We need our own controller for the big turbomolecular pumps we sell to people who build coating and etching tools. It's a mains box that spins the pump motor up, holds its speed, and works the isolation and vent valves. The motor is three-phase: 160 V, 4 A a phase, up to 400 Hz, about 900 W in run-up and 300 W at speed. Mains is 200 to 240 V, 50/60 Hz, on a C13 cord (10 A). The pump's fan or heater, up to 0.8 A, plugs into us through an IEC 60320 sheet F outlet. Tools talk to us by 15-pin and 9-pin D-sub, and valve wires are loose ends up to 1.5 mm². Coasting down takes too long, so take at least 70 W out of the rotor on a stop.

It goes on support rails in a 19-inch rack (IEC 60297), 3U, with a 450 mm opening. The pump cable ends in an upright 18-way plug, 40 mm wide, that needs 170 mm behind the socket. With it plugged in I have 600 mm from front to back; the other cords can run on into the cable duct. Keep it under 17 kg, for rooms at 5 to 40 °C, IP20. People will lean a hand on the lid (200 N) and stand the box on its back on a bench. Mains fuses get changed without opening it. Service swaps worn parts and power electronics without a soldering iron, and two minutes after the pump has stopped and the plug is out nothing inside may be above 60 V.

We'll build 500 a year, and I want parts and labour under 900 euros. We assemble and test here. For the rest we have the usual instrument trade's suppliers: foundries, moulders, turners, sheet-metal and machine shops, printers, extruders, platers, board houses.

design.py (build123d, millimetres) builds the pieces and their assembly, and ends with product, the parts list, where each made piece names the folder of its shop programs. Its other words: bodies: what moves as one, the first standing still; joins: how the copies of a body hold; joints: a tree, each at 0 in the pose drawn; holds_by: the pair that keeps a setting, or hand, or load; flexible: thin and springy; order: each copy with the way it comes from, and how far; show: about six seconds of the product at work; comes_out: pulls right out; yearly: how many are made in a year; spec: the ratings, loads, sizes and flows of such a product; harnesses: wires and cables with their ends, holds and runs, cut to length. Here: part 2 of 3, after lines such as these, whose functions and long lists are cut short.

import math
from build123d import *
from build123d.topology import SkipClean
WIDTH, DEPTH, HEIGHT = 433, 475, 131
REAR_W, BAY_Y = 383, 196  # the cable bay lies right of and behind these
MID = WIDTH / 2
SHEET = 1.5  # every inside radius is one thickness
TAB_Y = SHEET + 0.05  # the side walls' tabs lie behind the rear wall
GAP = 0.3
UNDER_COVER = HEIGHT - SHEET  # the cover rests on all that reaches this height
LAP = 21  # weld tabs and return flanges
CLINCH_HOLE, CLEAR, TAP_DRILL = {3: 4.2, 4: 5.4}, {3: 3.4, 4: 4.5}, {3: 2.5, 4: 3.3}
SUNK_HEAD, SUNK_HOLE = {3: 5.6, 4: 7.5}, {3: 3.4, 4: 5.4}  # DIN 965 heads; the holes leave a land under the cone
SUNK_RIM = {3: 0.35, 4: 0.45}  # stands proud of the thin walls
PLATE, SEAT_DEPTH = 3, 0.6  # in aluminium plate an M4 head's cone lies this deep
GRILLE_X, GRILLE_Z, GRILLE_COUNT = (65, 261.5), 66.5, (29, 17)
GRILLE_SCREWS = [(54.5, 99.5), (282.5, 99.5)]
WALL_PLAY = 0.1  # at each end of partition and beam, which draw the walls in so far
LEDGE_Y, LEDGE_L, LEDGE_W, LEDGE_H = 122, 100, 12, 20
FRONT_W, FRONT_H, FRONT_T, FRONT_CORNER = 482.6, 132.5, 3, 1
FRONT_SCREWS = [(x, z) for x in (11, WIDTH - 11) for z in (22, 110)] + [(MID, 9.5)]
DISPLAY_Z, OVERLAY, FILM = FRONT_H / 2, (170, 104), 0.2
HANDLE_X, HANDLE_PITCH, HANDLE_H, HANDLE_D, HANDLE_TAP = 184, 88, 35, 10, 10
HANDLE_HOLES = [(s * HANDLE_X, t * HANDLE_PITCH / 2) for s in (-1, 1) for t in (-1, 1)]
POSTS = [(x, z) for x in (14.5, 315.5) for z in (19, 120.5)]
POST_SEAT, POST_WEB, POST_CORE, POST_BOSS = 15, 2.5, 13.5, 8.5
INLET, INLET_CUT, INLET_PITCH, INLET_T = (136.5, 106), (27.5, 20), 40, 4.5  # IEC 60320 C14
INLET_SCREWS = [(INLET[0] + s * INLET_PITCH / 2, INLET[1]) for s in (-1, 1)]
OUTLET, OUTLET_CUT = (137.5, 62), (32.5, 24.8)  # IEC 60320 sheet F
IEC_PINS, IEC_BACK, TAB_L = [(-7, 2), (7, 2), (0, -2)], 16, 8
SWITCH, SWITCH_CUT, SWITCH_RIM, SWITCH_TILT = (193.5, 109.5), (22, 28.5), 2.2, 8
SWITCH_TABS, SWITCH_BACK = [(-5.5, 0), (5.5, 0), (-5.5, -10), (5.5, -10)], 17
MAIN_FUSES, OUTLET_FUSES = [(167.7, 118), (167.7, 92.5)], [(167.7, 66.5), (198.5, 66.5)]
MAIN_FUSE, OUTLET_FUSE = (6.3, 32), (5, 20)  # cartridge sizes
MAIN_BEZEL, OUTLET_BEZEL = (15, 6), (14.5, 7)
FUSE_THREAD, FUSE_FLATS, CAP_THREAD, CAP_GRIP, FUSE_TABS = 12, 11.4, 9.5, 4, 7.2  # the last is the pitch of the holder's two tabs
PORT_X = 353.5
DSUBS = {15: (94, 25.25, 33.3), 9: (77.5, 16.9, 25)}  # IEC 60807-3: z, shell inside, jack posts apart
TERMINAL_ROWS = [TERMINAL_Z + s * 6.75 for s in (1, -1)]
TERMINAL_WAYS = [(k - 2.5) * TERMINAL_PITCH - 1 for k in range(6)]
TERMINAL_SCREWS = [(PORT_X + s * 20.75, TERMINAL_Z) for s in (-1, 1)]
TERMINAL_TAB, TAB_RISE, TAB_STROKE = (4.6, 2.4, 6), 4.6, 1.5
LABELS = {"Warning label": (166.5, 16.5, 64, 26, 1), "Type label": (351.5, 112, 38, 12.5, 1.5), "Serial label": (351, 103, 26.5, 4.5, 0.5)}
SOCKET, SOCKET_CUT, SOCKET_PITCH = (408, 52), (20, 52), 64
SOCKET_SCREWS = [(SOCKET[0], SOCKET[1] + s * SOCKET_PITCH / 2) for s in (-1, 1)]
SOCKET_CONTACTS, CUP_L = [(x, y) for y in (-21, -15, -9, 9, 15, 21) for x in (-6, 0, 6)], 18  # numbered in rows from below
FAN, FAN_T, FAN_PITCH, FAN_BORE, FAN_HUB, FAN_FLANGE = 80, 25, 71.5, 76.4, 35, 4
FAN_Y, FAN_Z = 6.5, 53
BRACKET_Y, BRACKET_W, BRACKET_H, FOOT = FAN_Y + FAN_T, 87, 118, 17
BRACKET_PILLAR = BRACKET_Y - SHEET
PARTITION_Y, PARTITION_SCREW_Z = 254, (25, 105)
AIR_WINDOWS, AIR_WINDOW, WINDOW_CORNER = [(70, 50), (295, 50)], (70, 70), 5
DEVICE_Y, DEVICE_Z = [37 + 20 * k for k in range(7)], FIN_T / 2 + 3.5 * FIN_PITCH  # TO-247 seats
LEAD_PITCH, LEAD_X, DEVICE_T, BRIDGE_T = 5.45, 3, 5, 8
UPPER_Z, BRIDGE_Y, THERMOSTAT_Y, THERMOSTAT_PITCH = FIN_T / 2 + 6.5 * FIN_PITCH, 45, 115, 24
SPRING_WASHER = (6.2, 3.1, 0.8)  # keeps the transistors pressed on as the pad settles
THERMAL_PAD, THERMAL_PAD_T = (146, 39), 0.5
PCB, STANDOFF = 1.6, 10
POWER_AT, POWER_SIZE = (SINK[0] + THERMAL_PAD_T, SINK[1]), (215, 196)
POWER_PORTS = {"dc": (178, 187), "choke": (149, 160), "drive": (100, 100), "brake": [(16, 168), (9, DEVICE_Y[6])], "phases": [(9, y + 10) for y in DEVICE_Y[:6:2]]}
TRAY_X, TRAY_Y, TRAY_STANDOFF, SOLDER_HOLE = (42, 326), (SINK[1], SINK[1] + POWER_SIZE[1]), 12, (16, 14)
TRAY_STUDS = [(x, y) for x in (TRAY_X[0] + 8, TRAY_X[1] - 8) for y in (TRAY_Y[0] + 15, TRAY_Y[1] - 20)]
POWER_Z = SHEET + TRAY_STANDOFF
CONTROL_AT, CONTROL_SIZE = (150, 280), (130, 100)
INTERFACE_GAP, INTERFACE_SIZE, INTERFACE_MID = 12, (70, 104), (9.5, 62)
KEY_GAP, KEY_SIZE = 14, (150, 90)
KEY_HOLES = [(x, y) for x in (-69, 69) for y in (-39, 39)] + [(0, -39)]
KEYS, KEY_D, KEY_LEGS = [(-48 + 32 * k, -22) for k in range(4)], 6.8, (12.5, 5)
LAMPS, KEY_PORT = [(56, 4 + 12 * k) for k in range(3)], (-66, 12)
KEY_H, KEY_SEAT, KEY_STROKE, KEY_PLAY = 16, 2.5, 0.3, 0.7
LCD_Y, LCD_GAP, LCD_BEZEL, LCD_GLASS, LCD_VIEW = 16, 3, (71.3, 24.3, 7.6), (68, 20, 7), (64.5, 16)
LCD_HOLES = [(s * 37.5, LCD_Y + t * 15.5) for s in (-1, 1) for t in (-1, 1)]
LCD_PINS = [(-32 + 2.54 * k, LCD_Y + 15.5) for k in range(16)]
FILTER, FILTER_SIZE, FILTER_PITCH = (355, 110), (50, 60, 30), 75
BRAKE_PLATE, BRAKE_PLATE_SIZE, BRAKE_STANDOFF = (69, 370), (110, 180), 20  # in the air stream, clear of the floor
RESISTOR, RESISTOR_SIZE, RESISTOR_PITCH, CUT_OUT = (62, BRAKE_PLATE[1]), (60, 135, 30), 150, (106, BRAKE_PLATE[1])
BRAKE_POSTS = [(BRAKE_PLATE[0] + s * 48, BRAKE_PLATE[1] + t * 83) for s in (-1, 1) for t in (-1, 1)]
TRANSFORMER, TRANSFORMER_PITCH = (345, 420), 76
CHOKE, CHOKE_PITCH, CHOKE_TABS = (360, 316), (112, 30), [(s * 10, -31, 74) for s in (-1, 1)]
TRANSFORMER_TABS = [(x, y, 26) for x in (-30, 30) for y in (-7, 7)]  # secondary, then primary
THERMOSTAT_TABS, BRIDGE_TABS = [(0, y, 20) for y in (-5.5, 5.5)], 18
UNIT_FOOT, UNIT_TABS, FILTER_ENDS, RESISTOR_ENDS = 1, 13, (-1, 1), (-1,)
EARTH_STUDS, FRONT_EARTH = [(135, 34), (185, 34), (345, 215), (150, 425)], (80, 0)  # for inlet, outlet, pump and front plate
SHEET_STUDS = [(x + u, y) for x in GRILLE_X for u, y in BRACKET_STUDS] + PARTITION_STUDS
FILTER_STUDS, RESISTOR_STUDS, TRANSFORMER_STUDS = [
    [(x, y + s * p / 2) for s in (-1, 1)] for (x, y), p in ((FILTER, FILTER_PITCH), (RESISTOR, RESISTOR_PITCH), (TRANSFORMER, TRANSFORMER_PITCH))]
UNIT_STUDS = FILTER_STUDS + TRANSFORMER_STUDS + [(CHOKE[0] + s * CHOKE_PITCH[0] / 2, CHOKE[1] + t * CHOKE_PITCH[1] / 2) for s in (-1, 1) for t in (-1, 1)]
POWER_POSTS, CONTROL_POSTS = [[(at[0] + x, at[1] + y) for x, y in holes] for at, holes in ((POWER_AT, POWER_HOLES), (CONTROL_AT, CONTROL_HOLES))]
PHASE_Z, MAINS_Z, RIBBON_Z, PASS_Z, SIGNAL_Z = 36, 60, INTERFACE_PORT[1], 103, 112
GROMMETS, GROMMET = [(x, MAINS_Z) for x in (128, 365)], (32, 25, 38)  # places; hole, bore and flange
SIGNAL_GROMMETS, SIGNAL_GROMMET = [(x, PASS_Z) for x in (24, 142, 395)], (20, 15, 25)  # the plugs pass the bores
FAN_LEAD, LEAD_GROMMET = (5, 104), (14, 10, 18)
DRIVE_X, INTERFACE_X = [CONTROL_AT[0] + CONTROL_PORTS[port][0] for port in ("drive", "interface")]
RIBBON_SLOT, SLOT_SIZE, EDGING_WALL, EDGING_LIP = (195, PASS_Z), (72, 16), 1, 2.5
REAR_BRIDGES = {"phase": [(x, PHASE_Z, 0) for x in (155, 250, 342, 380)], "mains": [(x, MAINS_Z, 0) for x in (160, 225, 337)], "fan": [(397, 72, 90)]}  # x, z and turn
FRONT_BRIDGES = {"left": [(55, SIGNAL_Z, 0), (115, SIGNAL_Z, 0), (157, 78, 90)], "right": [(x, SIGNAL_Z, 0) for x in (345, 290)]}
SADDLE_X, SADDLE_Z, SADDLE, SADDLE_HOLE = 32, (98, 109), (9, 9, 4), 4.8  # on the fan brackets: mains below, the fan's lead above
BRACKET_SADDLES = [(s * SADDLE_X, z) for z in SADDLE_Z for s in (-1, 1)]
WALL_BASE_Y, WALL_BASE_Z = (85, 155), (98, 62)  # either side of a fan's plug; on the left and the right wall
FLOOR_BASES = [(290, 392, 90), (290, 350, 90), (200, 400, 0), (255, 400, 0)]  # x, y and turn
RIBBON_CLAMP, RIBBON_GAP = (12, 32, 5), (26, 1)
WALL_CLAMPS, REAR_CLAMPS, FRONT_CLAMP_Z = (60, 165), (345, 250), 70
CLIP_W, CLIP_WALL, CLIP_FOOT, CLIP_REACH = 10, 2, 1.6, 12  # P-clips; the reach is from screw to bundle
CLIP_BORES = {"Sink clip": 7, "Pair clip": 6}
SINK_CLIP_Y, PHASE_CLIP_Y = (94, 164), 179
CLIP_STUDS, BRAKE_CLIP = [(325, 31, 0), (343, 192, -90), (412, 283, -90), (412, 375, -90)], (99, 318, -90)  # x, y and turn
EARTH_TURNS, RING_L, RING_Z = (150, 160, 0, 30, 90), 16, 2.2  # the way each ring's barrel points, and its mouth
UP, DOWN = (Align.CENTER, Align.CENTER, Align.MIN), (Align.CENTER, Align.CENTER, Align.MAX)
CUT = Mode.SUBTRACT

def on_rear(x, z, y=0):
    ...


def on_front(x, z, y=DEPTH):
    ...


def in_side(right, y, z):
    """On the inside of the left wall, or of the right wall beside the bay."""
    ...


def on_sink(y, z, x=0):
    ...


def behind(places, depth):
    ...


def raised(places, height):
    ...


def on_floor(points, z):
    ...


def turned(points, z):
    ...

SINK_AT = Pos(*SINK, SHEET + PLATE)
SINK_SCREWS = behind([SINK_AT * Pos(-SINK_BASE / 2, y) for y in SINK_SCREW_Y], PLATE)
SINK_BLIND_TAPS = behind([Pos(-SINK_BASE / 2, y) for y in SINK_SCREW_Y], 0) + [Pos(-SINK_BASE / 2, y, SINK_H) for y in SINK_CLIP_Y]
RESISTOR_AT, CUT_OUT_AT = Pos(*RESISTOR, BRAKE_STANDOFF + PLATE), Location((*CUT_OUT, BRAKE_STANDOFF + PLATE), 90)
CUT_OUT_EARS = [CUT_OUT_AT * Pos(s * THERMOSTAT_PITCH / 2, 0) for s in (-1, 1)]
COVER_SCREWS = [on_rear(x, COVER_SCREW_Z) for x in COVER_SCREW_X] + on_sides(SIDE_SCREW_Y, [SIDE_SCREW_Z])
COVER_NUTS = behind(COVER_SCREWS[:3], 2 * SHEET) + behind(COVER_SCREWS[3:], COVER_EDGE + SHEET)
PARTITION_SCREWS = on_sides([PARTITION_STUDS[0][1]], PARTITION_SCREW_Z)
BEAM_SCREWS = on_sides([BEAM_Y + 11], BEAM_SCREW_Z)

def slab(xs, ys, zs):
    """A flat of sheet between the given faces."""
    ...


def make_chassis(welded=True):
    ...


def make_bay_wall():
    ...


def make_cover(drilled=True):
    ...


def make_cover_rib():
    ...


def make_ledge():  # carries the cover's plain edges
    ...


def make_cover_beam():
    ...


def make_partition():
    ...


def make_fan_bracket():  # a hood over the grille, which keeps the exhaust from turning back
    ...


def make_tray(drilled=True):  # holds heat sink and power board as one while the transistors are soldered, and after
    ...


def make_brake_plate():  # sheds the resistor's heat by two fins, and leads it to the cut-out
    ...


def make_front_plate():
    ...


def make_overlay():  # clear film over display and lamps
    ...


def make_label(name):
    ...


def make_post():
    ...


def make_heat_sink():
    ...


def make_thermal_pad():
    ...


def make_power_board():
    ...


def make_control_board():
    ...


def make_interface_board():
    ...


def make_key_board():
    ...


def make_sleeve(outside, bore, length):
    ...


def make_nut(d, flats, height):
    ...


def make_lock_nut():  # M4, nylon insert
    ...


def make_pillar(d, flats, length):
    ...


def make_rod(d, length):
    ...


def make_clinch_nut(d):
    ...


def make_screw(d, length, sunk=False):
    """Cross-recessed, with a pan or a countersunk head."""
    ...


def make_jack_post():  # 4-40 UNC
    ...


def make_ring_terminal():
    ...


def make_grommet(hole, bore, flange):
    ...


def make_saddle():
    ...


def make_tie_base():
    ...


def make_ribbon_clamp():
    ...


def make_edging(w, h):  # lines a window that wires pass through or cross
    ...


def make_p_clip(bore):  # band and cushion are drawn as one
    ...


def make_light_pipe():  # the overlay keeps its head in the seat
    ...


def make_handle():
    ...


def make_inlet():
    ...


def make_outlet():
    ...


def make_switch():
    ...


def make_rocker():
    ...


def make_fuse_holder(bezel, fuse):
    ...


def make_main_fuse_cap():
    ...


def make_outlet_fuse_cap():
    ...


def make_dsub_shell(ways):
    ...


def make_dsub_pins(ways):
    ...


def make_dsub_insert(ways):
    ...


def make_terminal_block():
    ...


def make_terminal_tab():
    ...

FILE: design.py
def make_pump_socket():
    with BuildPart() as socket:
        with BuildSketch():
            RectangleRounded(SOCKET_CUT[0] + 4, SOCKET_PITCH + 10, 2)
        extrude(amount=3)
        Box(SOCKET_CUT[0] - GAP, SOCKET_CUT[1] - GAP, 24)
        with Locations(*SOCKET_CONTACTS):
            Cylinder(0.9, CUP_L, align=DOWN)
            Cylinder(1, 12, align=UP, mode=CUT)
        Cylinder(2, 12, align=UP, mode=CUT)  # M4 for the plug's locking screw
        with Locations((-6.5, 0)):  # a guide pin and a guide bush let the plug in one way round only
            Cylinder(1.5, 20, align=UP)
        with Locations((6.5, 0)):
            Cylinder(1.6, 12, align=UP, mode=CUT)
        with GridLocations(0, SOCKET_PITCH, 1, 2):
            Hole(CLEAR[3] / 2)
    return socket.part


def make_fan_frame():
    with BuildPart() as frame:
        with BuildSketch(Plane.XY, Plane.XY.offset(FAN_T - FAN_FLANGE)):
            RectangleRounded(FAN, FAN, 3.5)
        extrude(amount=FAN_FLANGE)
        Cylinder(FAN / 2 - 0.2, FAN_T, align=UP)
        Hole(FAN_BORE / 2)
        Cylinder(FAN_HUB / 2, 3, align=UP)
        with PolarLocations(0, 2, angular_range=180):
            Box(FAN_BORE + 1, 4, 3, align=UP)
        with GridLocations(FAN_PITCH, FAN_PITCH, 2, 2):
            Cylinder(3.75, FAN_T, align=UP)
            Hole(2.15)
    return frame.part


def make_fan_rotor():
    with BuildPart() as rotor:
        with Locations((0, 0, 14)):
            Cylinder(FAN_HUB / 2, 21.2)
            with PolarLocations(23, 7):
                Box(24, 24, 1.2, rotation=(45, 0, 0))  # flat blades
    return rotor.part


def make_transistor():  # TO-247
    with BuildPart() as transistor:
        add(slab((-8, 8), (-14.8, 6.2), (0, DEVICE_T)))
        with GridLocations(LEAD_PITCH, 0, 3, 1):
            add(slab((-0.6, 0.6), (-26, -14), (LEAD_X - 0.3, LEAD_X + 0.3)))
        Hole(1.8)
    return transistor.part


def make_bridge():
    with BuildPart() as bridge:
        Box(28.5, 28.5, BRIDGE_T, align=UP)
        fillet(bridge.edges().filter_by(Axis.Z), 2)
        with GridLocations(BRIDGE_TABS, BRIDGE_TABS, 2, 2):
            Box(6.3, 0.8, BRIDGE_T + TAB_L, align=UP)
        Hole(2.5)
    return bridge.part


def make_thermostat():
    with BuildPart() as thermostat:
        with BuildSketch():
            SlotCenterToCenter(THERMOSTAT_PITCH, 8)
            Circle(10)
        extrude(amount=UNIT_FOOT)
        Cylinder(7.5, 11, align=UP)
        with Locations(*THERMOSTAT_TABS):
            Box(6.3, 0.8, 10, align=DOWN)
        with GridLocations(THERMOSTAT_PITCH, 0, 2, 1):
            Hole(CLEAR[3] / 2)
    return thermostat.part


def make_cut_out():  # with its reset button
    with BuildPart() as cut_out:
        add([make_thermostat(), make_rod(3, 16)])
    return cut_out.part


def make_potting(size, ends):
    """The insulating core of the mains filter or brake resistor, with two bushed tabs at each of the given ends."""
    with BuildPart() as core:
        with Locations((0, 0, size[2] / 2)):
            Box(size[0] - 4, size[1] - 4, size[2] - 4)
            with Locations(*[(s * UNIT_TABS, t * size[1] / 2) for s in (-1, 1) for t in ends]):
                Box(6, 4, 10)
                Box(0.8, 2 * TAB_L, 6.3)
    return core.part


def make_footed_unit(size, ends, pitch):
    """The metal case round that core, on its foot plate."""
    with BuildPart() as unit:
        Box(*size, align=UP)
        fillet(unit.edges().filter_by(Axis.Y).group_by(Axis.Z)[-1], 3)
        Box(size[0], pitch + 12, UNIT_FOOT, align=UP)
        add(make_potting(size, ends), mode=CUT)
        with GridLocations(0, pitch, 1, 2):
            Hole(CLEAR[4] / 2)
    return unit.part


def make_transformer():  # EI 60
    with BuildPart() as transformer:
        with Locations((0, 0, 26)):
            Box(46, 39, 29)
            fillet(transformer.edges().filter_by(Axis.Z), 8)
            Box(26, 61, 52)
        with Locations(*TRANSFORMER_TABS[:2]):
            Box(2 * TRANSFORMER_TABS[2][0], 4.8, 0.8, align=(Align.MIN, Align.CENTER, Align.CENTER))
        Box(26, TRANSFORMER_PITCH + 12, UNIT_FOOT, align=UP)
        with GridLocations(0, TRANSFORMER_PITCH, 1, 2):
            Hole(CLEAR[4] / 2)
    return transformer.part


def make_choke():  # EI 96
    with BuildPart() as choke:
        with Locations((0, 0, 41)):
            Box(63, 77, 47)
            fillet(choke.edges().filter_by(Axis.Z), 12)
            Box(97, 45, 82)
        with Locations(*CHOKE_TABS):
            Box(6.3, 0.8, 10, align=DOWN)
        Box(CHOKE_PITCH[0] + 12, 45, UNIT_FOOT, align=UP)
        with GridLocations(*CHOKE_PITCH, 2, 2):
            Hole(CLEAR[4] / 2)
    return choke.part


def make_display():
    with BuildPart() as display:
        with Locations((0, LCD_Y)):
            Box(80, 36, PCB, align=DOWN)
            Box(*LCD_BEZEL, align=UP)
            Box(*LCD_VIEW, LCD_BEZEL[2], align=UP, mode=CUT)
            Box(*LCD_GLASS, align=UP, mode=CUT)
        with Locations(*LCD_PINS):
            Box(0.6, 0.6, LCD_GAP + 3 * PCB, align=DOWN)
        with Locations(*LCD_HOLES):
            Hole(1.25)
    return display.part


def make_screen():
    with BuildPart() as screen:
        with Locations((0, LCD_Y)):
            Box(*LCD_GLASS, align=UP)
    return screen.part


def make_key_switch():
    with BuildPart() as body:
        Box(12, 12, 3.5, align=UP)
        with Locations((0, 0, KEY_SEAT - KEY_STROKE)):
            Cylinder(KEY_D / 2 + 0.1, 2, align=UP, mode=CUT)
        with Locations((0, 0, 1)), GridLocations(*KEY_LEGS, 2, 2):
            Box(0.6, 1, 4.5, align=DOWN)
    return body.part


# Where the fasteners and repeated units go

FANS = [on_front(x, FAN_Z, FAN_Y) for x in GRILLE_X]
FAN_NUTS = [fan * Pos(0, 0, FAN_T + SHEET) * corner for fan in FANS for corner in GridLocations(FAN_PITCH, FAN_PITCH, 2, 2)]
DEVICES = [SINK_AT * on_sink(y, DEVICE_Z, THERMAL_PAD_T) for y in DEVICE_Y]
BRIDGE_AT, THERMOSTAT_AT = SINK_AT * on_sink(BRIDGE_Y, UPPER_Z), SINK_AT * on_sink(THERMOSTAT_Y, UPPER_Z)
INTERFACE_AT = on_front(PORT_X, 0, SHEET + INTERFACE_GAP)
FRONT_AT = on_front(MID, DISPLAY_Z)
KEY_FACE = FRONT_AT * Pos(0, 0, FRONT_T - KEY_GAP)
LCD_AT = KEY_FACE * Pos(0, 0, LCD_GAP + PCB)
REMOTE_AT, SERIAL_AT = [on_rear(PORT_X, z, SHEET) for z, _, _ in DSUBS.values()]
FRONT_STUD = [FRONT_AT * Pos(FRONT_EARTH)]
EARTH_SEATS = [seat * Rot(0, 0, turn) for seat, turn in zip(on_floor(EARTH_STUDS, SHEET) + behind(FRONT_STUD, 0), EARTH_TURNS)]
SINK_CLIPS = [SINK_AT * tap * Rot(0, 0, -90) for tap in SINK_BLIND_TAPS[2:]] + [SINK_AT * on_sink(PHASE_CLIP_Y, UPPER_Z) * Rot(0, 0, 180)]
PAIR_CLIPS = turned(CLIP_STUDS, SHEET) + turned([BRAKE_CLIP], BRAKE_STANDOFF + PLATE)
PARTITION_FRONT = PARTITION_Y + SHEET
AT = {
    "Post": [on_rear(*p) for p in POSTS],
    "Post screw": [on_rear(*p, -POST_SEAT) for p in POSTS],
    "Post nut": [on_front(x, z, TAB_Y + SHEET if x < LAP else SHEET) for x, z in POSTS],
    "Cover screw": COVER_SCREWS,
    "Cover nut": COVER_NUTS,
    "Partition screw": PARTITION_SCREWS,
    "Partition nut": behind(PARTITION_SCREWS, 2 * SHEET + WALL_PLAY),
    "Beam screw": BEAM_SCREWS,
    "Beam nut": behind(BEAM_SCREWS, 2 * SHEET + WALL_PLAY),
    "Ledge": [Pos(SHEET, LEDGE_Y, UNDER_COVER), Location((REAR_W - SHEET, LEDGE_Y, UNDER_COVER), 180)],
    "Wire saddle": [on_front(GRILLE_X[k] + x, z, BRACKET_Y + SHEET) for k, (x, z) in zip((1, 1, 0, 1), BRACKET_SADDLES)],
    "Tie base": [in_side(k, y, WALL_BASE_Z[k]) for k in (0, 1) for y in WALL_BASE_Y] + turned(FLOOR_BASES, SHEET),
    "Ribbon clamp": [in_side(1, y, RIBBON_Z) for y in WALL_CLAMPS] + [on_rear(x, RIBBON_Z, PARTITION_Y) * Rot(0, 0, 180) for x in REAR_CLAMPS]
                    + [on_front(x, FRONT_CLAMP_Z, PARTITION_FRONT) * Rot(0, 0, turn) for x, turn in ((INTERFACE_X, 90), (DRIVE_X, -90))],
    "Sink clip": SINK_CLIPS,
    "Clip screw": raised(SINK_CLIPS, CLIP_FOOT),
    "Pair clip": PAIR_CLIPS,
    "Clip stud": turned(CLIP_STUDS, 0),
    "Clip nut": raised(PAIR_CLIPS, CLIP_FOOT),
    "Signal grommet": [on_rear(*p, PARTITION_Y) for p in SIGNAL_GROMMETS],
    "Slot edging": [on_rear(*RIBBON_SLOT, PARTITION_Y)],
    "Window edging": [on_rear(*AIR_WINDOWS[1], PARTITION_Y)],
    "Grommet": [on_rear(*p, PARTITION_Y) for p in GROMMETS],
    "Lead grommet": [on_front(x + FAN_LEAD[0], FAN_LEAD[1], BRACKET_Y + SHEET) for x in GRILLE_X],
    "Handle": [FRONT_AT * Pos(s * HANDLE_X, 0, FRONT_T) for s in (-1, 1)],
    "Handle screw": behind([FRONT_AT * Pos(p) for p in HANDLE_HOLES], 0),
    "Light pipe": [FRONT_AT * Pos(*p, FRONT_T) for p in LAMPS],
    "Front screw": [on_front(*p, DEPTH + FRONT_T - SEAT_DEPTH) for p in FRONT_SCREWS],
    "Front nut": [on_rear(*p, DEPTH - SHEET) for p in FRONT_SCREWS],
    "Floor stud": on_floor(SHEET_STUDS + UNIT_STUDS + EARTH_STUDS, 0),
    "Floor nut": on_floor(SHEET_STUDS, 2 * SHEET) + on_floor(UNIT_STUDS, SHEET + UNIT_FOOT) + on_floor(TRAY_STUDS, SHEET + PLATE),
    "Tray stud": on_floor(TRAY_STUDS, 0),
    "Tray standoff": on_floor(POWER_POSTS, SHEET),
    "Power board screw": on_floor(POWER_POSTS, POWER_Z + PCB),
    "Brake standoff": on_floor(BRAKE_POSTS, 0),
    "Brake plate screw": on_floor(BRAKE_POSTS, BRAKE_STANDOFF + PLATE),
    "Resistor stud": on_floor(RESISTOR_STUDS + [BRAKE_CLIP[:2]], BRAKE_STANDOFF),
    "Resistor nut": on_floor(RESISTOR_STUDS, BRAKE_STANDOFF + PLATE + UNIT_FOOT),
    "Cut-out screw": raised(CUT_OUT_EARS, UNIT_FOOT),
    "Cut-out nut": behind(CUT_OUT_EARS, PLATE),
    "Front stud": behind(FRONT_STUD, -FRONT_T),
    "Earth washer": EARTH_SEATS,
    "Earth terminal": raised(EARTH_SEATS, 0.5),
    "Earth nut": raised(EARTH_SEATS, 1.3),
    "Floor standoff": on_floor(CONTROL_POSTS, 0),
    "Board screw": on_floor(CONTROL_POSTS, STANDOFF + PCB),
    "Inlet screw": [on_rear(*p, -INLET_T) for p in INLET_SCREWS],
    "Inlet nut": [on_front(*p, SHEET) for p in INLET_SCREWS],
    "Main fuse holder": [on_rear(*p) for p in MAIN_FUSES],
    "Outlet fuse holder": [on_rear(*p) for p in OUTLET_FUSES],
    "Holder nut": [on_front(*p, SHEET) for p in MAIN_FUSES + OUTLET_FUSES],
    "Jack post": [on_rear(PORT_X + s * pitch / 2, z) for z, _, pitch in DSUBS.values() for s in (-1, 1)],
    "Terminal block": [on_rear(PORT_X, z) for z in TERMINAL_ROWS],
    "Terminal tab": [on_rear(PORT_X + x, z + TAB_RISE, -TAB_STROKE) for z in TERMINAL_ROWS for x in TERMINAL_WAYS],
    "Terminal screw": [on_rear(*p) for p in TERMINAL_SCREWS],
    "Interface standoff": [on_rear(*p, SHEET + INTERFACE_GAP) for p in TERMINAL_SCREWS],
    "Interface screw": [on_front(*p, SHEET + INTERFACE_GAP + PCB) for p in TERMINAL_SCREWS],
    "Socket screw": [on_rear(*p, BAY_Y - 3) for p in SOCKET_SCREWS],
    "Socket nut": [on_front(*p, BAY_Y + SHEET) for p in SOCKET_SCREWS],
    "Grille screw": [on_rear(*p) for p in GRILLE_SCREWS],
    "Bracket pillar": [on_rear(*p, BRACKET_Y) for p in GRILLE_SCREWS],
    "Pillar screw": [on_front(*p, BRACKET_Y + SHEET) for p in GRILLE_SCREWS],
    "Fan screw": behind(FAN_NUTS, SHEET + FAN_T),
    "Fan nut": FAN_NUTS,
    "Sink screw": raised(SINK_SCREWS, -SEAT_DEPTH),
    "Transistor": DEVICES,
    "Transistor washer": raised(DEVICES, DEVICE_T),
    "Transistor screw": raised(DEVICES, DEVICE_T + SPRING_WASHER[2]),
    "Bridge screw": raised([BRIDGE_AT], BRIDGE_T),
    "Thermostat screw": [THERMOSTAT_AT * Pos(s * THERMOSTAT_PITCH / 2, 0, UNIT_FOOT) for s in (-1, 1)],
    "Front standoff": behind([FRONT_AT * Pos(p) for p in KEY_HOLES], -FRONT_T),
    "Key board screw": behind([KEY_FACE * Pos(p) for p in KEY_HOLES], PCB),
    "Key switch": [KEY_FACE * Pos(p) for p in KEYS],
    "Display spacer": [KEY_FACE * Pos(p) for p in LCD_HOLES],
    "Display screw": [LCD_AT * Pos(p) for p in LCD_HOLES],
    "Display nut": behind([KEY_FACE * Pos(p) for p in LCD_HOLES], PCB),
}

if __name__ == "__main__":
    def at(name, piece, lift=0):
        return [place * piece for place in raised(AT[name], lift)]

    sunk_m3, pan_m3, nut_m4 = make_screw(3, 6, sunk=True), make_screw(3, 6), make_lock_nut()
    clinch_m3, clinch_m4 = make_clinch_nut(3), make_clinch_nut(4)
    bracket, fan_frame, fan_rotor = make_fan_bracket(), make_fan_frame(), make_fan_rotor()
    warning_label, type_label, serial_label = [on_rear(*size[:2]) * make_label(name) for name, size in LABELS.items()]
    assembly = Compound(children=[
        Location() * make_chassis(),  # Chassis-1
        Location() * make_bay_wall(),  # Bay wall-1
        *at("Ledge", make_ledge()),  # Ledge
        Location() * make_cover(),  # Cover-1
        Location() * make_cover_rib(),  # Cover rib-1
        *at("Cover screw", sunk_m3),  # Cover screw
        *at("Cover nut", clinch_m3),  # Cover nut

        Location() * make_partition(),  # Partition-1
        *at("Partition screw", sunk_m3),  # Partition screw
        *at("Partition nut", clinch_m3),  # Partition nut
        Location() * make_cover_beam(),  # Cover beam-1
        *at("Beam screw", sunk_m3),  # Beam screw
        *at("Beam nut", clinch_m3),  # Beam nut
        *at("Grommet", make_grommet(*GROMMET)),  # Grommet
        *at("Lead grommet", make_grommet(*LEAD_GROMMET)),  # Lead grommet
        *at("Wire saddle", make_saddle()),  # Wire saddle
        *at("Signal grommet", make_grommet(*SIGNAL_GROMMET)),  # Signal grommet
        *at("Slot edging", make_edging(*SLOT_SIZE)),  # Slot edging
        *at("Window edging", make_edging(*AIR_WINDOW)),  # Window edging
        *at("Tie base", make_tie_base()),  # Tie base
        *at("Ribbon clamp", make_ribbon_clamp()),  # Ribbon clamp
        *at("Sink clip", make_p_clip(CLIP_BORES["Sink clip"])),  # Sink clip
        *at("Clip screw", make_screw(4, 10)),  # Clip screw
        *at("Pair clip", make_p_clip(CLIP_BORES["Pair clip"])),  # Pair clip
        *at("Clip stud", make_rod(4, 10)),  # Clip stud
        *at("Clip nut", make_nut(4, 7, 4.2)),  # Clip nut
        *at("Post", make_post()),  # Post
        *at("Post screw", make_screw(4, 20)),  # Post screw
        *at("Post nut", clinch_m4),  # Post nut
        warning_label,  # Warning label-1
        type_label,  # Type label-1
        serial_label,  # Serial label-1
        on_rear(*INLET) * make_inlet(),  # Mains inlet-1
        *at("Inlet screw", make_screw(3, 10, sunk=True)),  # Inlet screw
        *at("Inlet nut", clinch_m3),  # Inlet nut
        on_rear(*OUTLET) * make_outlet(),  # Mains outlet-1
        on_rear(*SWITCH) * make_switch(),  # Mains switch-1
        on_rear(*SWITCH, -SWITCH_RIM / 2) * Rot(SWITCH_TILT, 0, 0) * make_rocker(),  # Rocker-1
        *at("Main fuse holder", make_fuse_holder(MAIN_BEZEL, MAIN_FUSE)),  # Main fuse holder
        *at("Main fuse holder", make_main_fuse_cap()),  # Main fuse cap
        *at("Main fuse holder", make_rod(*MAIN_FUSE), CAP_GRIP - MAIN_FUSE[1]),  # Main fuse
        *at("Outlet fuse holder", make_fuse_holder(OUTLET_BEZEL, OUTLET_FUSE)),  # Outlet fuse holder
        *at("Outlet fuse holder", make_outlet_fuse_cap()),  # Outlet fuse cap
        *at("Outlet fuse holder", make_rod(*OUTLET_FUSE), CAP_GRIP - OUTLET_FUSE[1]),  # Outlet fuse
        *at("Holder nut", make_nut(FUSE_THREAD, 14, 3)),  # Holder nut
        INTERFACE_AT * make_interface_board(),  # Interface board-1
        REMOTE_AT * make_dsub_shell(15),  # Remote shell-1
        REMOTE_AT * make_dsub_insert(15),  # Remote insert-1
        REMOTE_AT * make_dsub_pins(15),  # Remote pins-1
        SERIAL_AT * make_dsub_shell(9),  # Serial shell-1
        SERIAL_AT * make_dsub_insert(9),  # Serial insert-1
        SERIAL_AT * make_dsub_pins(9),  # Serial pins-1
        *at("Jack post", make_jack_post()),  # Jack post
        *at("Terminal block", make_terminal_block()),  # Terminal block
        *at("Terminal tab", make_terminal_tab()),  # Terminal tab
        *at("Terminal screw", sunk_m3),  # Terminal screw
        *at("Interface standoff", make_pillar(3, 5.5, INTERFACE_GAP)),  # Interface standoff
        *at("Interface screw", pan_m3),  # Interface screw
        on_rear(*SOCKET, BAY_Y) * make_pump_socket(),  # Pump socket-1
        *at("Socket screw", make_screw(3, 8)),  # Socket screw
        *at("Socket nut", clinch_m3),  # Socket nut
        *[Pos(x, 0) * bracket for x in GRILLE_X],  # Fan bracket
        *[place * fan_frame for place in FANS],  # Fan frame
        *[place * fan_rotor for place in FANS],  # Fan rotor
        *at("Fan screw", make_screw(4, 35)),  # Fan screw
        *at("Fan nut", nut_m4),  # Fan nut
        *at("Grille screw", make_screw(4, 8, sunk=True)),  # Grille screw
        *at("Bracket pillar", make_pillar(4, 7, BRACKET_PILLAR)),  # Bracket pillar
        *at("Pillar screw", make_screw(4, 10)),  # Pillar screw
        Location() * make_tray(),  # Tray-1
        *at("Tray stud", make_rod(4, 12)),  # Tray stud
        *at("Tray standoff", make_sleeve(CLINCH_HOLE[3], 3, TRAY_STANDOFF)),  # Tray standoff
        SINK_AT * make_heat_sink(),  # Heat sink-1
        *at("Sink screw", make_screw(4, 12, sunk=True)),  # Sink screw
        SINK_AT * on_sink(0, 0) * make_thermal_pad(),  # Thermal pad-1
        *at("Transistor", make_transistor()),  # Transistor
        *at("Transistor washer", make_sleeve(*SPRING_WASHER)),  # Transistor washer
        *at("Transistor screw", make_screw(3, 12)),  # Transistor screw
        BRIDGE_AT * make_bridge(),  # Bridge rectifier-1
        *at("Bridge screw", make_screw(4, 16)),  # Bridge screw
        THERMOSTAT_AT * make_thermostat(),  # Thermostat-1
        *at("Thermostat screw", pan_m3),  # Thermostat screw
        Pos(*POWER_AT, POWER_Z) * make_power_board(),  # Power board-1
        *at("Power board screw", pan_m3),  # Power board screw
        Pos(*CONTROL_AT, STANDOFF) * make_control_board(),  # Control board-1
        *at("Floor standoff", make_sleeve(CLINCH_HOLE[3], 3, STANDOFF)),  # Floor standoff
        *at("Board screw", pan_m3),  # Board screw
        Pos(*FILTER, SHEET) * make_footed_unit(FILTER_SIZE, FILTER_ENDS, FILTER_PITCH),  # Mains filter-1
        Pos(*FILTER, SHEET) * make_potting(FILTER_SIZE, FILTER_ENDS),  # Mains filter terminals-1
        Pos(0, 0, BRAKE_STANDOFF) * make_brake_plate(),  # Brake plate-1
        *at("Brake standoff", make_sleeve(CLINCH_HOLE[3], 3, BRAKE_STANDOFF)),  # Brake standoff
        *at("Brake plate screw", make_screw(3, 8)),  # Brake plate screw
        *at("Resistor stud", make_rod(4, 12)),  # Resistor stud
        *at("Resistor nut", make_nut(4, 7, 4.2)),  # Resistor nut
        CUT_OUT_AT * make_cut_out(),  # Thermal cut-out-1
        *at("Cut-out screw", make_screw(3, 8)),  # Cut-out screw
        *at("Cut-out nut", clinch_m3),  # Cut-out nut
        RESISTOR_AT * make_footed_unit(RESISTOR_SIZE, RESISTOR_ENDS, RESISTOR_PITCH),  # Brake resistor-1
        RESISTOR_AT * make_potting(RESISTOR_SIZE, RESISTOR_ENDS),  # Brake resistor terminals-1
        Pos(*TRANSFORMER, SHEET) * make_transformer(),  # Transformer-1
        Pos(*CHOKE, SHEET) * make_choke(),  # Choke-1
        *at("Floor stud", make_rod(4, 10)),  # Floor stud
        *at("Floor nut", nut_m4),  # Floor nut
        *at("Earth washer", make_sleeve(8, 4.3, 0.5)),  # Earth washer
        *at("Earth terminal", make_ring_terminal()),  # Earth terminal
        *at("Earth nut", nut_m4),  # Earth nut
        FRONT_AT * make_front_plate(),  # Front plate-1
        FRONT_AT * Pos(0, 0, FRONT_T) * make_overlay(),  # Overlay-1
        *at("Light pipe", make_light_pipe()),  # Light pipe
        *at("Handle", make_handle()),  # Handle
        *at("Handle screw", make_screw(4, 10)),  # Handle screw
        *at("Front screw", make_screw(4, 8, sunk=True)),  # Front screw
        *at("Front nut", clinch_m4),  # Front nut
        *at("Front stud", make_rod(4, 10)),  # Front stud
        *at("Front standoff", make_sleeve(CLINCH_HOLE[3], 3, KEY_GAP)),  # Front standoff
        KEY_FACE * Pos(0, 0, -PCB) * make_key_board(),  # Key board-1
        *at("Key board screw", pan_m3),  # Key board screw
        *at("Key switch", make_key_switch()),  # Key switch
        *at("Key switch", make_rod(KEY_D, KEY_H - KEY_SEAT), KEY_SEAT),  # Key
        LCD_AT * make_display(),  # Display-1
        LCD_AT * make_screen(),  # Screen-1
        *at("Display spacer", make_sleeve(4, 2.2, LCD_GAP)),  # Display spacer
        *at("Display screw", make_screw(2, 10)),  # Display screw
        *at("Display nut", make_nut(2, 4, 1.6)),  # Display nut
    ])


# Wiring

MAINS_WIRE = "1.5 mm2 silicone 600 V"  # bears 23 A: for earth, and all that only the T20A fuses guard
STAGE_WIRE = "1 mm2 silicone 600 V"  # behind the power board's T8A fuses
LIVE, NEUTRAL, EARTH, PLUS, MINUS = [f"{MAINS_WIRE} {colour}" for colour in ("brown", "blue", "green-yellow", "red", "black")]
GLASS = "white sleeve"  # silicone-coated glass fibre, on the phases and beside what runs hot
PANEL_WIRED, LOOMS_LAID = "Earth nut-1", "Pair clip-1"  # the pump socket is soldered in the empty case; the looms go in with their clips
X, Y, Z, LEFT, REAR, INWARD = (1, 0, 0), (0, 1, 0), (0, 0, 1), (-1, 0, 0), (0, -1, 0), (0, 0, -1)


def spot(place, point):
    return [round(v, 2) for v in (place * Pos(point)).position]


def way(place, direction):
    return spot(Rot(*place.orientation), direction)


# Ends

def end(copy, by, place, point, out=Z, **more):
    return {"on": copy, "by": by, "at": spot(place, point), "out": way(place, out), **more}


def port(board, ref, **more):
    return {"board": f"{board} board-1", "ref": ref, **more}


def earth_ring(k):
    stud = (each("Floor stud")[-len(EARTH_STUDS):] + each("Front stud"))[k - 1]
    return end(stud, "ring M4", AT["Earth terminal"][k - 1], (RING_L, 0, RING_Z), X, drawn=f"Earth terminal-{k}", after=f"Earth nut-{k}")


def cups(*numbers):
    """Contacts of the pump socket; each joint is covered with heat-shrink."""
    pins = {str(n): spot(on_rear(*SOCKET, BAY_Y), (*SOCKET_CONTACTS[n - 1], -CUP_L)) for n in numbers}
    return {"on": "Pump socket-1", "by": "solder", "at": [sum(v) / len(v) for v in zip(*pins.values())], "out": Y, "pins": pins}


def splice(at, along):
    """A crimped parallel splice in heat-shrink, so that no receptacle takes two wires."""
    return {"by": "splice", "at": at, "along": along}


# Holds

def fork(at, along):
    return {"at": at, "along": along}


def hold(kind, name, k, point):
    place = AT[name][k - 1]
    return {kind: f"{name}-{k}", "at": spot(place, point), "along": way(place, X)}


def tie(name, k, bundle):
    return hold("tie", name, k, (0, 0, SADDLE[2] + bundle / 2))


def clip(name, k):
    return hold("by", name, k, (0, CLIP_REACH, CLIP_BORES[name] / 2 + CLIP_WALL))


def clamp(k):
    return hold("by", "Ribbon clamp", k, (0, 0, RIBBON_CLAMP[2] / 2)) | {"row": way(AT["Ribbon clamp"][k - 1], Y)}


def bridge_ties(row, bundle, only=slice(None)):
    y = PARTITION_Y - bundle / 2 if row in REAR_BRIDGES else PARTITION_FRONT + bundle / 2
    bridges = list(enumerate((REAR_BRIDGES | FRONT_BRIDGES)[row], 1))[only]
    return {f"{row}{k}": {"tie": "Partition-1", "at": [x, y, z], "along": Z if turn else X} for k, (x, z, turn) in bridges}


def later(**places):
    """Ends and holds of a soldered lead that are plugged and closed with the looms."""
    return {name: place | {"after": LOOMS_LAID} for name, place in places.items()}


def run(cover, *via):
    return {"via": via, "cover": cover}


def lead(name, net, wire, amps, start, stop, via, after=PANEL_WIRED):
    pin = next(iter(start.get("pins", "1")))
    return {"name": name, "after": after, "ends": {"a": start, "b": stop}, "runs": [["a", *via, "b"]], "wires": [[net, f"a.{pin}", "b.1", wire, amps]]}


def power_harnesses():
    inlet, outlet = [[end(copy, "spade 6.3", on_rear(*p), (*pin, -IEC_BACK - TAB_L), INWARD) for pin in IEC_PINS] for copy, p in (("Mains inlet-1", INLET), ("Mains outlet-1", OUTLET))]
    switch = [end("Mains switch-1", "spade 6.3", on_rear(*SWITCH), (*tab, -SWITCH_BACK - TAB_L), INWARD) for tab in SWITCH_TABS]
    tips, sides = [[end(f"{kind} fuse holder-{k}", "spade 4.8", place, (0, s * FUSE_TABS / 2, -(MAIN_FUSE if kind == "Main" else OUTLET_FUSE)[1] - TAB_L), INWARD)
                    for kind, k, place in FUSES] for s in (1, -1)]  # end contacts above, side contacts below
    line, resistor = [[end(copy, "spade 6.3", place, (s * UNIT_TABS, t * (size[1] / 2 + TAB_L), size[2] / 2), (0, t, 0)) for t in ends for s in (-1, 1)]
                      for copy, place, size, ends in (("Mains filter terminals-1", Pos(*FILTER, SHEET), FILTER_SIZE, FILTER_ENDS),
                                                      ("Brake resistor terminals-1", RESISTOR_AT, RESISTOR_SIZE, RESISTOR_ENDS))]
    cut_out = [end("Thermal cut-out-1", "flag 6.3", CUT_OUT_AT, tab, LEFT) for tab in THERMOSTAT_TABS]
    primary = [end("Transformer-1", "spade 4.8", Pos(*TRANSFORMER, SHEET), tab, X) for tab in TRANSFORMER_TABS[2:]]
    choke = [end("Choke-1", "spade 6.3", Pos(*CHOKE, SHEET), tab) for tab in CHOKE_TABS]
    bridge = [end("Bridge rectifier-1", "spade 6.3", BRIDGE_AT, (s * BRIDGE_TABS / 2, t * BRIDGE_TABS / 2, BRIDGE_T + TAB_L)) for s, t in ((-1, 1), (1, -1), (1, 1), (-1, -1))]
    motor = {"by": "Mini-Fit 1x3", "at": [205, PARTITION_Y - 10, PHASE_Z], "row": Z}  # 600 V; the power stage parts from the case here, and has the female half
    phases = [("U", 1, 7, "black"), ("V", 2, 8, "grey"), ("W", 3, 9, "violet")]  # pin of that plug, contact of the pump socket
    return [
        lead("Inlet earth", "PE", EARTH, 0, inlet[2], earth_ring(1), [118, [128, 43, 90], [110, 40, 55], [108, 44, 18]]),
        lead("Outlet earth", "PE", EARTH, 0, outlet[2], earth_ring(2), [78, [139, 46, 45], [148, 45, 14]]),
        lead("Pump earth", "PE", EARTH, 0, cups(2), earth_ring(3), [75, [400, 230, 20], [380, 220, 7]]),
        lead("Front earth", "PE", EARTH, 0, earth_ring(5), earth_ring(4), [130, [148, 464, 28], [180, 462, 22], [186, 446, 7]], "Earth nut-5"),
        # Each fuse is fed at its holder's end contact, out of a finger's reach with the cap off
        lead("Live in", "L_IN", LIVE, 7, inlet[1], tips[0], [57, [144, 54, 109], [156, 65, 115]], LOOMS_LAID),
        lead("Neutral in", "N_IN", NEUTRAL, 7, inlet[0], tips[1], [70, [132, 54, 104], [152, 67, 95]], LOOMS_LAID),
        lead("Live fused", "L_FUSED", LIVE, 7, sides[0], switch[2], [55, [171, 59, 112], [185, 59, 102]], LOOMS_LAID),
        lead("Neutral fused", "N_FUSED", NEUTRAL, 7, sides[1], switch[3], [58, [174, 60, 89], [191, 59, 92]], LOOMS_LAID),
        lead("Outlet live", "L_OUTLET", "0.75 mm2 brown", 1, sides[2], outlet[0], [57, [163, 48, 65], [151, 51, 69], [138, 48, 71]], LOOMS_LAID),
        lead("Outlet neutral", "N_OUTLET", "0.75 mm2 blue", 1, sides[3], outlet[1], [73, [193, 48, 57], [175, 48, 53], [156, 47, 54]], LOOMS_LAID),
        {"name": "Switched mains", "after": LOOMS_LAID,
         "ends": {"switchL": switch[0], "switchN": switch[1], "fuseL": tips[2], "fuseN": tips[3], "filterL": line[0], "filterN": line[1],
                  "spliceL": splice([250, 41, SADDLE_Z[0]], X), "spliceN": splice([274, 41, SADDLE_Z[0]], X)},
         "holds": {"switch": fork([210, 50, 103], (1, -0.4, -0.3)), "fuses": fork([195, 57, 80], (-0.3, 0, -1)),
                   "saddle1": tie("Wire saddle", 1, 8), "saddle2": tie("Wire saddle", 2, 7), "clip": clip("Pair clip", 1)},
         "runs": [["switchL", 35, [194, 51, 108], "switch"], ["switchN", 20, "switch"], ["switch", 23, "saddle1"],
                  ["fuseL", 44, [175, 54, 66], "fuses"], ["fuseN", 24, "fuses"], ["fuses", 30, "switch"],
                  run("sleeve", "saddle1", 21, "spliceL", 24, "spliceN", 20, "saddle2", 115, [310, 44, 80], [306, 45, 25], "clip"),
                  ["clip", 30, "filterL"], ["clip", 55, [360, 46, 12], "filterN"]],
         "wires": [[f"{pole}_SWITCHED", f"splice{pole}.1", f"{to}{pole}.1", wire, amps]
                   for pole, wire in (("L", LIVE), ("N", NEUTRAL)) for to, amps in (("switch", 7), ("filter", 6), ("fuse", 1))]},
        {"name": "Power loom", "after": LOOMS_LAID,  # live reaches the bridge through the brake resistor's cut-out
         "ends": {"filterL": line[2], "filterN": line[3], "spliceL": splice([356, 213, 20], (0, 0.5, 1)), "spliceN": splice([359, 221, 40], (0.2, 0.4, 1)),
                  "primaryL": primary[0], "primaryN": primary[1], "choke1": choke[0], "choke2": choke[1], "cutout1": cut_out[0], "cutout2": cut_out[1],
                  "bridgeL": bridge[0], "bridgeN": bridge[1], "plus": bridge[2], "minus": bridge[3],
                  "dc": port("Power", "J1", by="pluggable 7.62 2"), "link": port("Power", "J2", by="pluggable 7.62 3")},
         "holds": {**bridge_ties("mains", 8), **{f"clip{k}": clip("Pair clip", k) for k in (2, 3, 4, 5)},
                   **{f"sink{k}": clip("Sink clip", k) | {"after": f"Sink clip-{k}"} for k in (1, 2)},
                   "right": fork([364, 240, MAINS_Z], Y), "choke": fork([365, 264, MAINS_Z], Y), "board": fork([258, 248, MAINS_Z], X),
                   "left": fork([130, 240, 66], X), "bridge": fork([122, 122, 90], (-0.7, 0.7, 0.2))},
         "runs": [["filterL", 38, "clip2"], ["filterN", 38, "clip2"], run("sleeve", "clip2", 27, "spliceL", 22, "spliceN", 29, "right", 24, "choke"),
                  ["choke", 60, [353, 267, 90], "choke1"], ["choke", 58, [369, 267, 90], "choke2"],
                  run("sleeve", "choke", 100, [395, 266, 45], [418, 264, 14], "clip3", 92, "clip4"), ["clip4", 65, [414, 403, 18], "primaryL"], ["clip4", 80, [416, 415, 18], "primaryN"],
                  run("sleeve", "right", 30, "mains3", 80, "board", 34, "mains2", 65, "mains1", 34, "left"), ["board", 30, "dc"], run("twisted", "board", 57, [246, 225, 62], "link"),
                  run(GLASS, "left", 95, [130, 256, 65], [112, 290, 38], "clip5"), ["clip5", 52, "cutout1"], ["clip5", 54, "cutout2"],
                  run(GLASS, "left", 55, [108, 236, 88], "sink2", 70, "sink1", 32, "bridge"), ["bridge", 56, [138, 96, 80], "bridgeL"],
                  ["bridge", 55, [137, 108, 66], "bridgeN"], ["bridge", 36, [133, 109, 80], "plus"], ["bridge", 70, [141, 94, 66], "minus"]],
         "wires": [["L_FILTERED", "filterL.1", "spliceL.1", LIVE, 6], ["N_FILTERED", "filterN.1", "spliceN.1", NEUTRAL, 6],
                   ["L_FILTERED", "spliceL.1", "primaryL.1", LIVE, 0.1], ["N_FILTERED", "spliceN.1", "primaryN.1", NEUTRAL, 0.1],
                   ["L_FILTERED", "spliceL.1", "cutout1.1", LIVE, 5.9], ["L_BRIDGE", "cutout2.1", "bridgeL.1", LIVE, 5.9], ["N_FILTERED", "spliceN.1", "bridgeN.1", NEUTRAL, 5.9],
                   ["BRIDGE_PLUS", "plus.1", "dc.1", PLUS, 5.9], ["BRIDGE_MINUS", "minus.1", "dc.2", MINUS, 5.9],
                   ["DC", "link.3", "choke2.1", PLUS, 5.9], ["CHARGE", "choke1.1", "link.1", PLUS, 5.9]]},
        {"name": "Power stage leads", "after": "Sink clip-3",  # soldered on the bench; the clip takes the pull off the joints
         "ends": {"U": port("Power", "J3"), "V": port("Power", "J4"), "W": port("Power", "J5"), "bus": port("Power", "J6"), "dump": port("Power", "J7"),
                  **later(resistor1=resistor[0], resistor2=resistor[1], motor=motor | {"out": LEFT, "mates": "Pump motor.motor"})},
         "holds": {"uv": fork([111, 156, 42], Y), "uvw": fork([109, 193, 44], Y), "brake": fork([104, 215, 50], (-0.3, 1, 0.3)), "clip": clip("Sink clip", 3),
                   "resistor": fork([92, 267, 42], LEFT), **later(**bridge_ties("phase", 6.4, slice(1)))},
         "runs": [["U", 76, [110, 112, 38], "uv"], ["V", 35, "uv"], ["W", 34, "uvw"], ["bus", 45, [115, 208, 36], "brake"], ["dump", 44, [108, 202, 36], "brake"],
                  run("twisted", "uv", 38, "uvw", 24, "brake"), ["brake", 16, "clip"], run(GLASS, "clip", 70, [116, 247, 40], "phase1", 41, "motor"),
                  run(GLASS, "clip", 80, [122, 254, 55], "resistor"), ["resistor", 54, [58, 269, 39], "resistor1"], ["resistor", 26, "resistor2"]],
         "wires": [*[[f"PHASE_{p}", f"{p}.1", f"motor.{pin}", f"{STAGE_WIRE} {colour}", 4] for p, pin, _, colour in phases],
                   ["BUS", "bus.1", "resistor1.1", f"{STAGE_WIRE} white", 0.6], ["DUMP", "dump.1", "resistor2.1", f"{STAGE_WIRE} white", 0.6]]},
        {"name": "Pump motor", "after": PANEL_WIRED,
         "ends": {"pump": cups(7, 8, 9), **later(motor=motor | {"out": X, "mates": "Power stage leads.motor"})},
         "holds": later(**bridge_ties("phase", 6.4, slice(1, 4))),
         "runs": [run(GLASS, "motor", 36, "phase2", 93, "phase3", 38, "phase4"), ["phase4", 54, "pump"]],
         "wires": [[f"PHASE_{p}", f"motor.{pin}", f"pump.{cup}", f"{STAGE_WIRE} {colour}", 4] for p, pin, cup, colour in phases]},
    ]


def fan_plug(k, out, mates):
    """A fan is changed at this pair, between two ties on the side wall."""
    return {"by": "JST SM 2", "at": spot(in_side(k, sum(WALL_BASE_Y) / 2, WALL_BASE_Z[k]), (0, 0, 5.4)), "row": Z, "out": out, "mates": mates}


def fan_wires(start, stop):
    return [[net, f"{start}.{pin}", f"{stop}.{pin}", f"AWG24 {colour}", 0.2] for pin, net, colour in ((1, "+12V", "red"), (2, "FANS", "black"))]


def fan_lead(k, loom, to_saddle, to_wall):
    grommet = spot(AT["Lead grommet"][k], (0, 1, 0))
    return {"name": f"Fan {k + 1} lead", "after": f"Fan frame-{k + 1}",
            "ends": {"fan": end(f"Fan frame-{k + 1}", "lead", FANS[k], (0, FAN / 2, 2), Y, row=X, pitch=1.5), **later(plug=fan_plug(k, REAR, f"{loom}.fan"))},
            "holds": later(saddle=tie("Wire saddle", 3 + k, 3.4), base=tie("Tie base", 1 + 2 * k, 3.4)),
            "runs": [run("grey sleeve", "fan", *to_saddle, grommet, "saddle", *to_wall, "base"), ["base", 24, "plug"]], "wires": fan_wires("plug", "fan")}


def ribbon(name, ways, amps, start, header, holds, via):
    """One crease brings pin 1 to pin 1. It comes through the slot, and down the partition to the control board."""
    drop = [f"clamp{holds[-1]}", 73, [*clamp(holds[-1])["at"][:2], 23]]
    return {"name": name, "after": LOOMS_LAID, "ends": {"board": start, "control": port("Control", header, exit=REAR)},
            "holds": {f"clamp{k}": clamp(k) for k in holds}, "runs": [{"via": ["board", *via, *drop, "control"], "dressed": True}],
            "cables": [{"kind": f"ribbon {ways}-way", "from": "board", "to": "control", "amps": amps}]}


def signal_harnesses():
    thermostat = [end("Thermostat-1", "spade 6.3", THERMOSTAT_AT, tab) for tab in THERMOSTAT_TABS]
    secondary = [end("Transformer-1", "spade 4.8", Pos(*TRANSFORMER, SHEET), tab, LEFT) for tab in TRANSFORMER_TABS[:2]]
    through = [spot(place, (0, 0, 0)) for place in AT["Signal grommet"]]
    lift, drive_y = RIBBON_CLAMP[2] / 2, POWER_AT[1] + POWER_PORTS["drive"][1]
    wall, rear, front, sill = REAR_W - SHEET - lift, PARTITION_Y - lift, PARTITION_FRONT + lift, PASS_Z - 5
    return [
        fan_lead(0, "Left signals", [70], [62]),
        fan_lead(1, "Right signals", [65], [125, [335, 42, 100], [370, 56, 66]]),
        {"name": "Left signals", "after": LOOMS_LAID,
         "ends": {"fan": fan_plug(0, Y, "Fan 1 lead.plug"), "hot1": thermostat[0], "hot2": thermostat[1], "J5": port("Control", "J5"), "J3": port("Control", "J3")},
         "holds": {"base": tie("Tie base", 2, 2.8), **bridge_ties("left", 4), "hot": fork([141, 184, 72], (0, 1, 0.5))},
         "runs": [run("twisted", "fan", 24, "base", 138, [12, 230, 100], through[0], "left1", 60, "left2", 70, [152, 262, 108], "left3", 82, [157, 285, 44], "J5"),
                  ["hot1", 31, "hot"], ["hot2", 27, "hot"], run("grey sleeve", "hot", 115, through[1], "left3", 96, [153, 298, 50], "J3")],
         "wires": [*fan_wires("J5", "fan"), ["GND", "J3.1", "hot1.1", "AWG22 silicone 600 V grey", 0.001], ["HOT", "J3.3", "hot2.1", "AWG22 silicone 600 V grey", 0.001]]},
        {"name": "Right signals", "after": PANEL_WIRED,
         "ends": {"pump": cups(14, 15, 17, 18), **later(fan=fan_plug(1, Y, "Fan 2 lead.plug"), J6=port("Control", "J6"), J4=port("Control", "J4"))},
         "holds": later(base=tie("Tie base", 4, 2.8), **bridge_ties("fan", 2.8), **bridge_ties("right", 5.8)),
         "runs": [run("twisted", "fan", 24, "base", 112, [376, 195, 60], [392, 235, 56], "fan1", 80, [394, 254, 99], "right1"), run("twisted", "right2", 115, [262, 282, 70], "J6"),
                  ["pump", 120, [412, 238, 85], [396, 255, 104], "right1", 55, "right2", 125, [246, 282, 75], "J4"]],
         "wires": fan_wires("J6", "fan"),
         "cables": [{"kind": "3x0.14 screened cable", "from": "J4", "to": "pump", "cores": [  # the screen's drain wire is the return
             ["PUMP_FEED", "1", "14", "brown", 0.02], ["PUMP_SPEED", "2", "15", "white", 0.005], ["PUMP_HEAT", "3", "17", "green", 0.001], ["GND", "4", "18", "screen", 0.02]]}]},
        {"name": "Secondary", "after": LOOMS_LAID,
         "ends": {"ac1": secondary[0], "ac2": secondary[1], "J1": port("Control", "J1")},
         "holds": {"base1": tie("Tie base", 5, 4.6), "base2": tie("Tie base", 6, 4.6)},
         "runs": [["ac1", 38, "base1"], ["ac2", 50, "base1"], run("twisted", "base1", 42, "base2", 54, [293, 318, 13], "J1")],
         "wires": [["AC_IN", "ac1.1", "J1.1", "0.75 mm2 yellow", 1.3], ["AC2", "ac2.1", "J1.2", "0.75 mm2 yellow", 1.3]]},
        ribbon("Drive ribbon", 20, 0.4, port("Power", "J10", exit=LEFT), "J7", [6], [
            237, [182, drive_y, 27], [204, drive_y, sill], [DRIVE_X, drive_y, sill], [DRIVE_X, front, sill]]),
        ribbon("Interface ribbon", 10, 0.35, port("Interface", "J1", exit=X), "J8", range(1, 6), [
            91, [wall, 27, RIBBON_Z], "clamp1", 105, "clamp2", 116, [wall - 3, 190, RIBBON_Z], [wall - 3, rear, RIBBON_Z], "clamp3", 95, "clamp4",
            90, [INTERFACE_X, rear, RIBBON_Z], [INTERFACE_X, rear, sill + 8], [INTERFACE_X, front + 1, sill + 8]]),
        {"name": "Key lead", "after": "@front",  # its slack lets the front plate be drawn forward while plugged
         "ends": {"control": port("Control", "J9"), "keys": port("Key", "J1")},
         "holds": {"base1": tie("Tie base", 7, 3.4), "base2": tie("Tie base", 8, 3.4)},
         "runs": [run("twisted", "control", 65, [177, 386, 34], "base1", 55, "base2", 150, [274, 415, 12], [274, 412, 50], [281, 428, 74], "keys")],
         "wires": [[net, f"control.{pin}", f"keys.{pin}", f"AWG24 {colour}", amps]
                   for pin, net, colour, amps in ((1, "+5V", "red", 0.05), (2, "SCL", "white", 0.001), (3, "SDA", "violet", 0.001), (4, "GND", "black", 0.05))]},
    ]


# Parts list and order of assembly

def made(folder, material, finish):
    return {"folder": folder, "material": material, "finish": finish}


def bought(name, material, finish, grams, *threads):
    """threads: male, diameter, pitch, and z at both ends."""
    listed = [{"male": male, "d": d, "pitch": pitch, "from": [0, 0, a], "to": [0, 0, b]} for male, d, pitch, a, b in threads]
    return {"bought": name, "material": material, "finish": finish, "grams": grams, "threads": listed}


def sunk_screw(d, length):
    thread = (True, d, {3: 0.5, 4: 0.7}[d], (d - SUNK_HEAD[d]) / 2, SUNK_RIM[d] - length)
    return bought(f"countersunk screw DIN 965 M{d}x{length}, cross recess", "steel", "zinc steel", round(d * d * length / 130, 1), thread)


def each(name):
    return [f"{name}-{k + 1}" for k in range(len(AT[name]))]


def put(copies, *moves):
    return {"put": copies, "path": [list(move) for move in moves]}


def fit(name, travel=40, then=(), only=slice(None)):
    """Steps that bring the copies of a piece in along their own axes."""
    ways = {}
    for copy, place in list(zip(each(name), AT[name]))[only]:
        ways.setdefault(tuple(round(v * travel) for v in place.z_axis.direction), []).append(copy)
    return [put(copies, way, *then) for way, copies in ways.items()]


ABOVE, BELOW, REARWARD, FORWARD, SIDEWAYS = (0, 0, 160), (0, 0, -60), (0, -60, 0), (0, 60, 0), (60, 0, 0)
STEEL, ALUMINIUM, YELLOW_ZINC, BLACK = "steel DC01", "aluminium 5052-H32", "#b9a545 zinc steel", "black plastic"
ROCKER_UNIT = "rocker switch 31 x 25, cut-out 28.5 x 22, 2-pole, 250 V 20 A"
FAN_UNIT = "axial fan 80 x 80 x 25, 12 V 2 W, 64 m3/h"
TERMINAL_UNIT = "spring terminal block, 6 ways, 5.08 pitch, upright, with push tabs"
FILTER_UNIT = "mains EMI filter 250 V 20 A, chassis mount, earthed by its case"
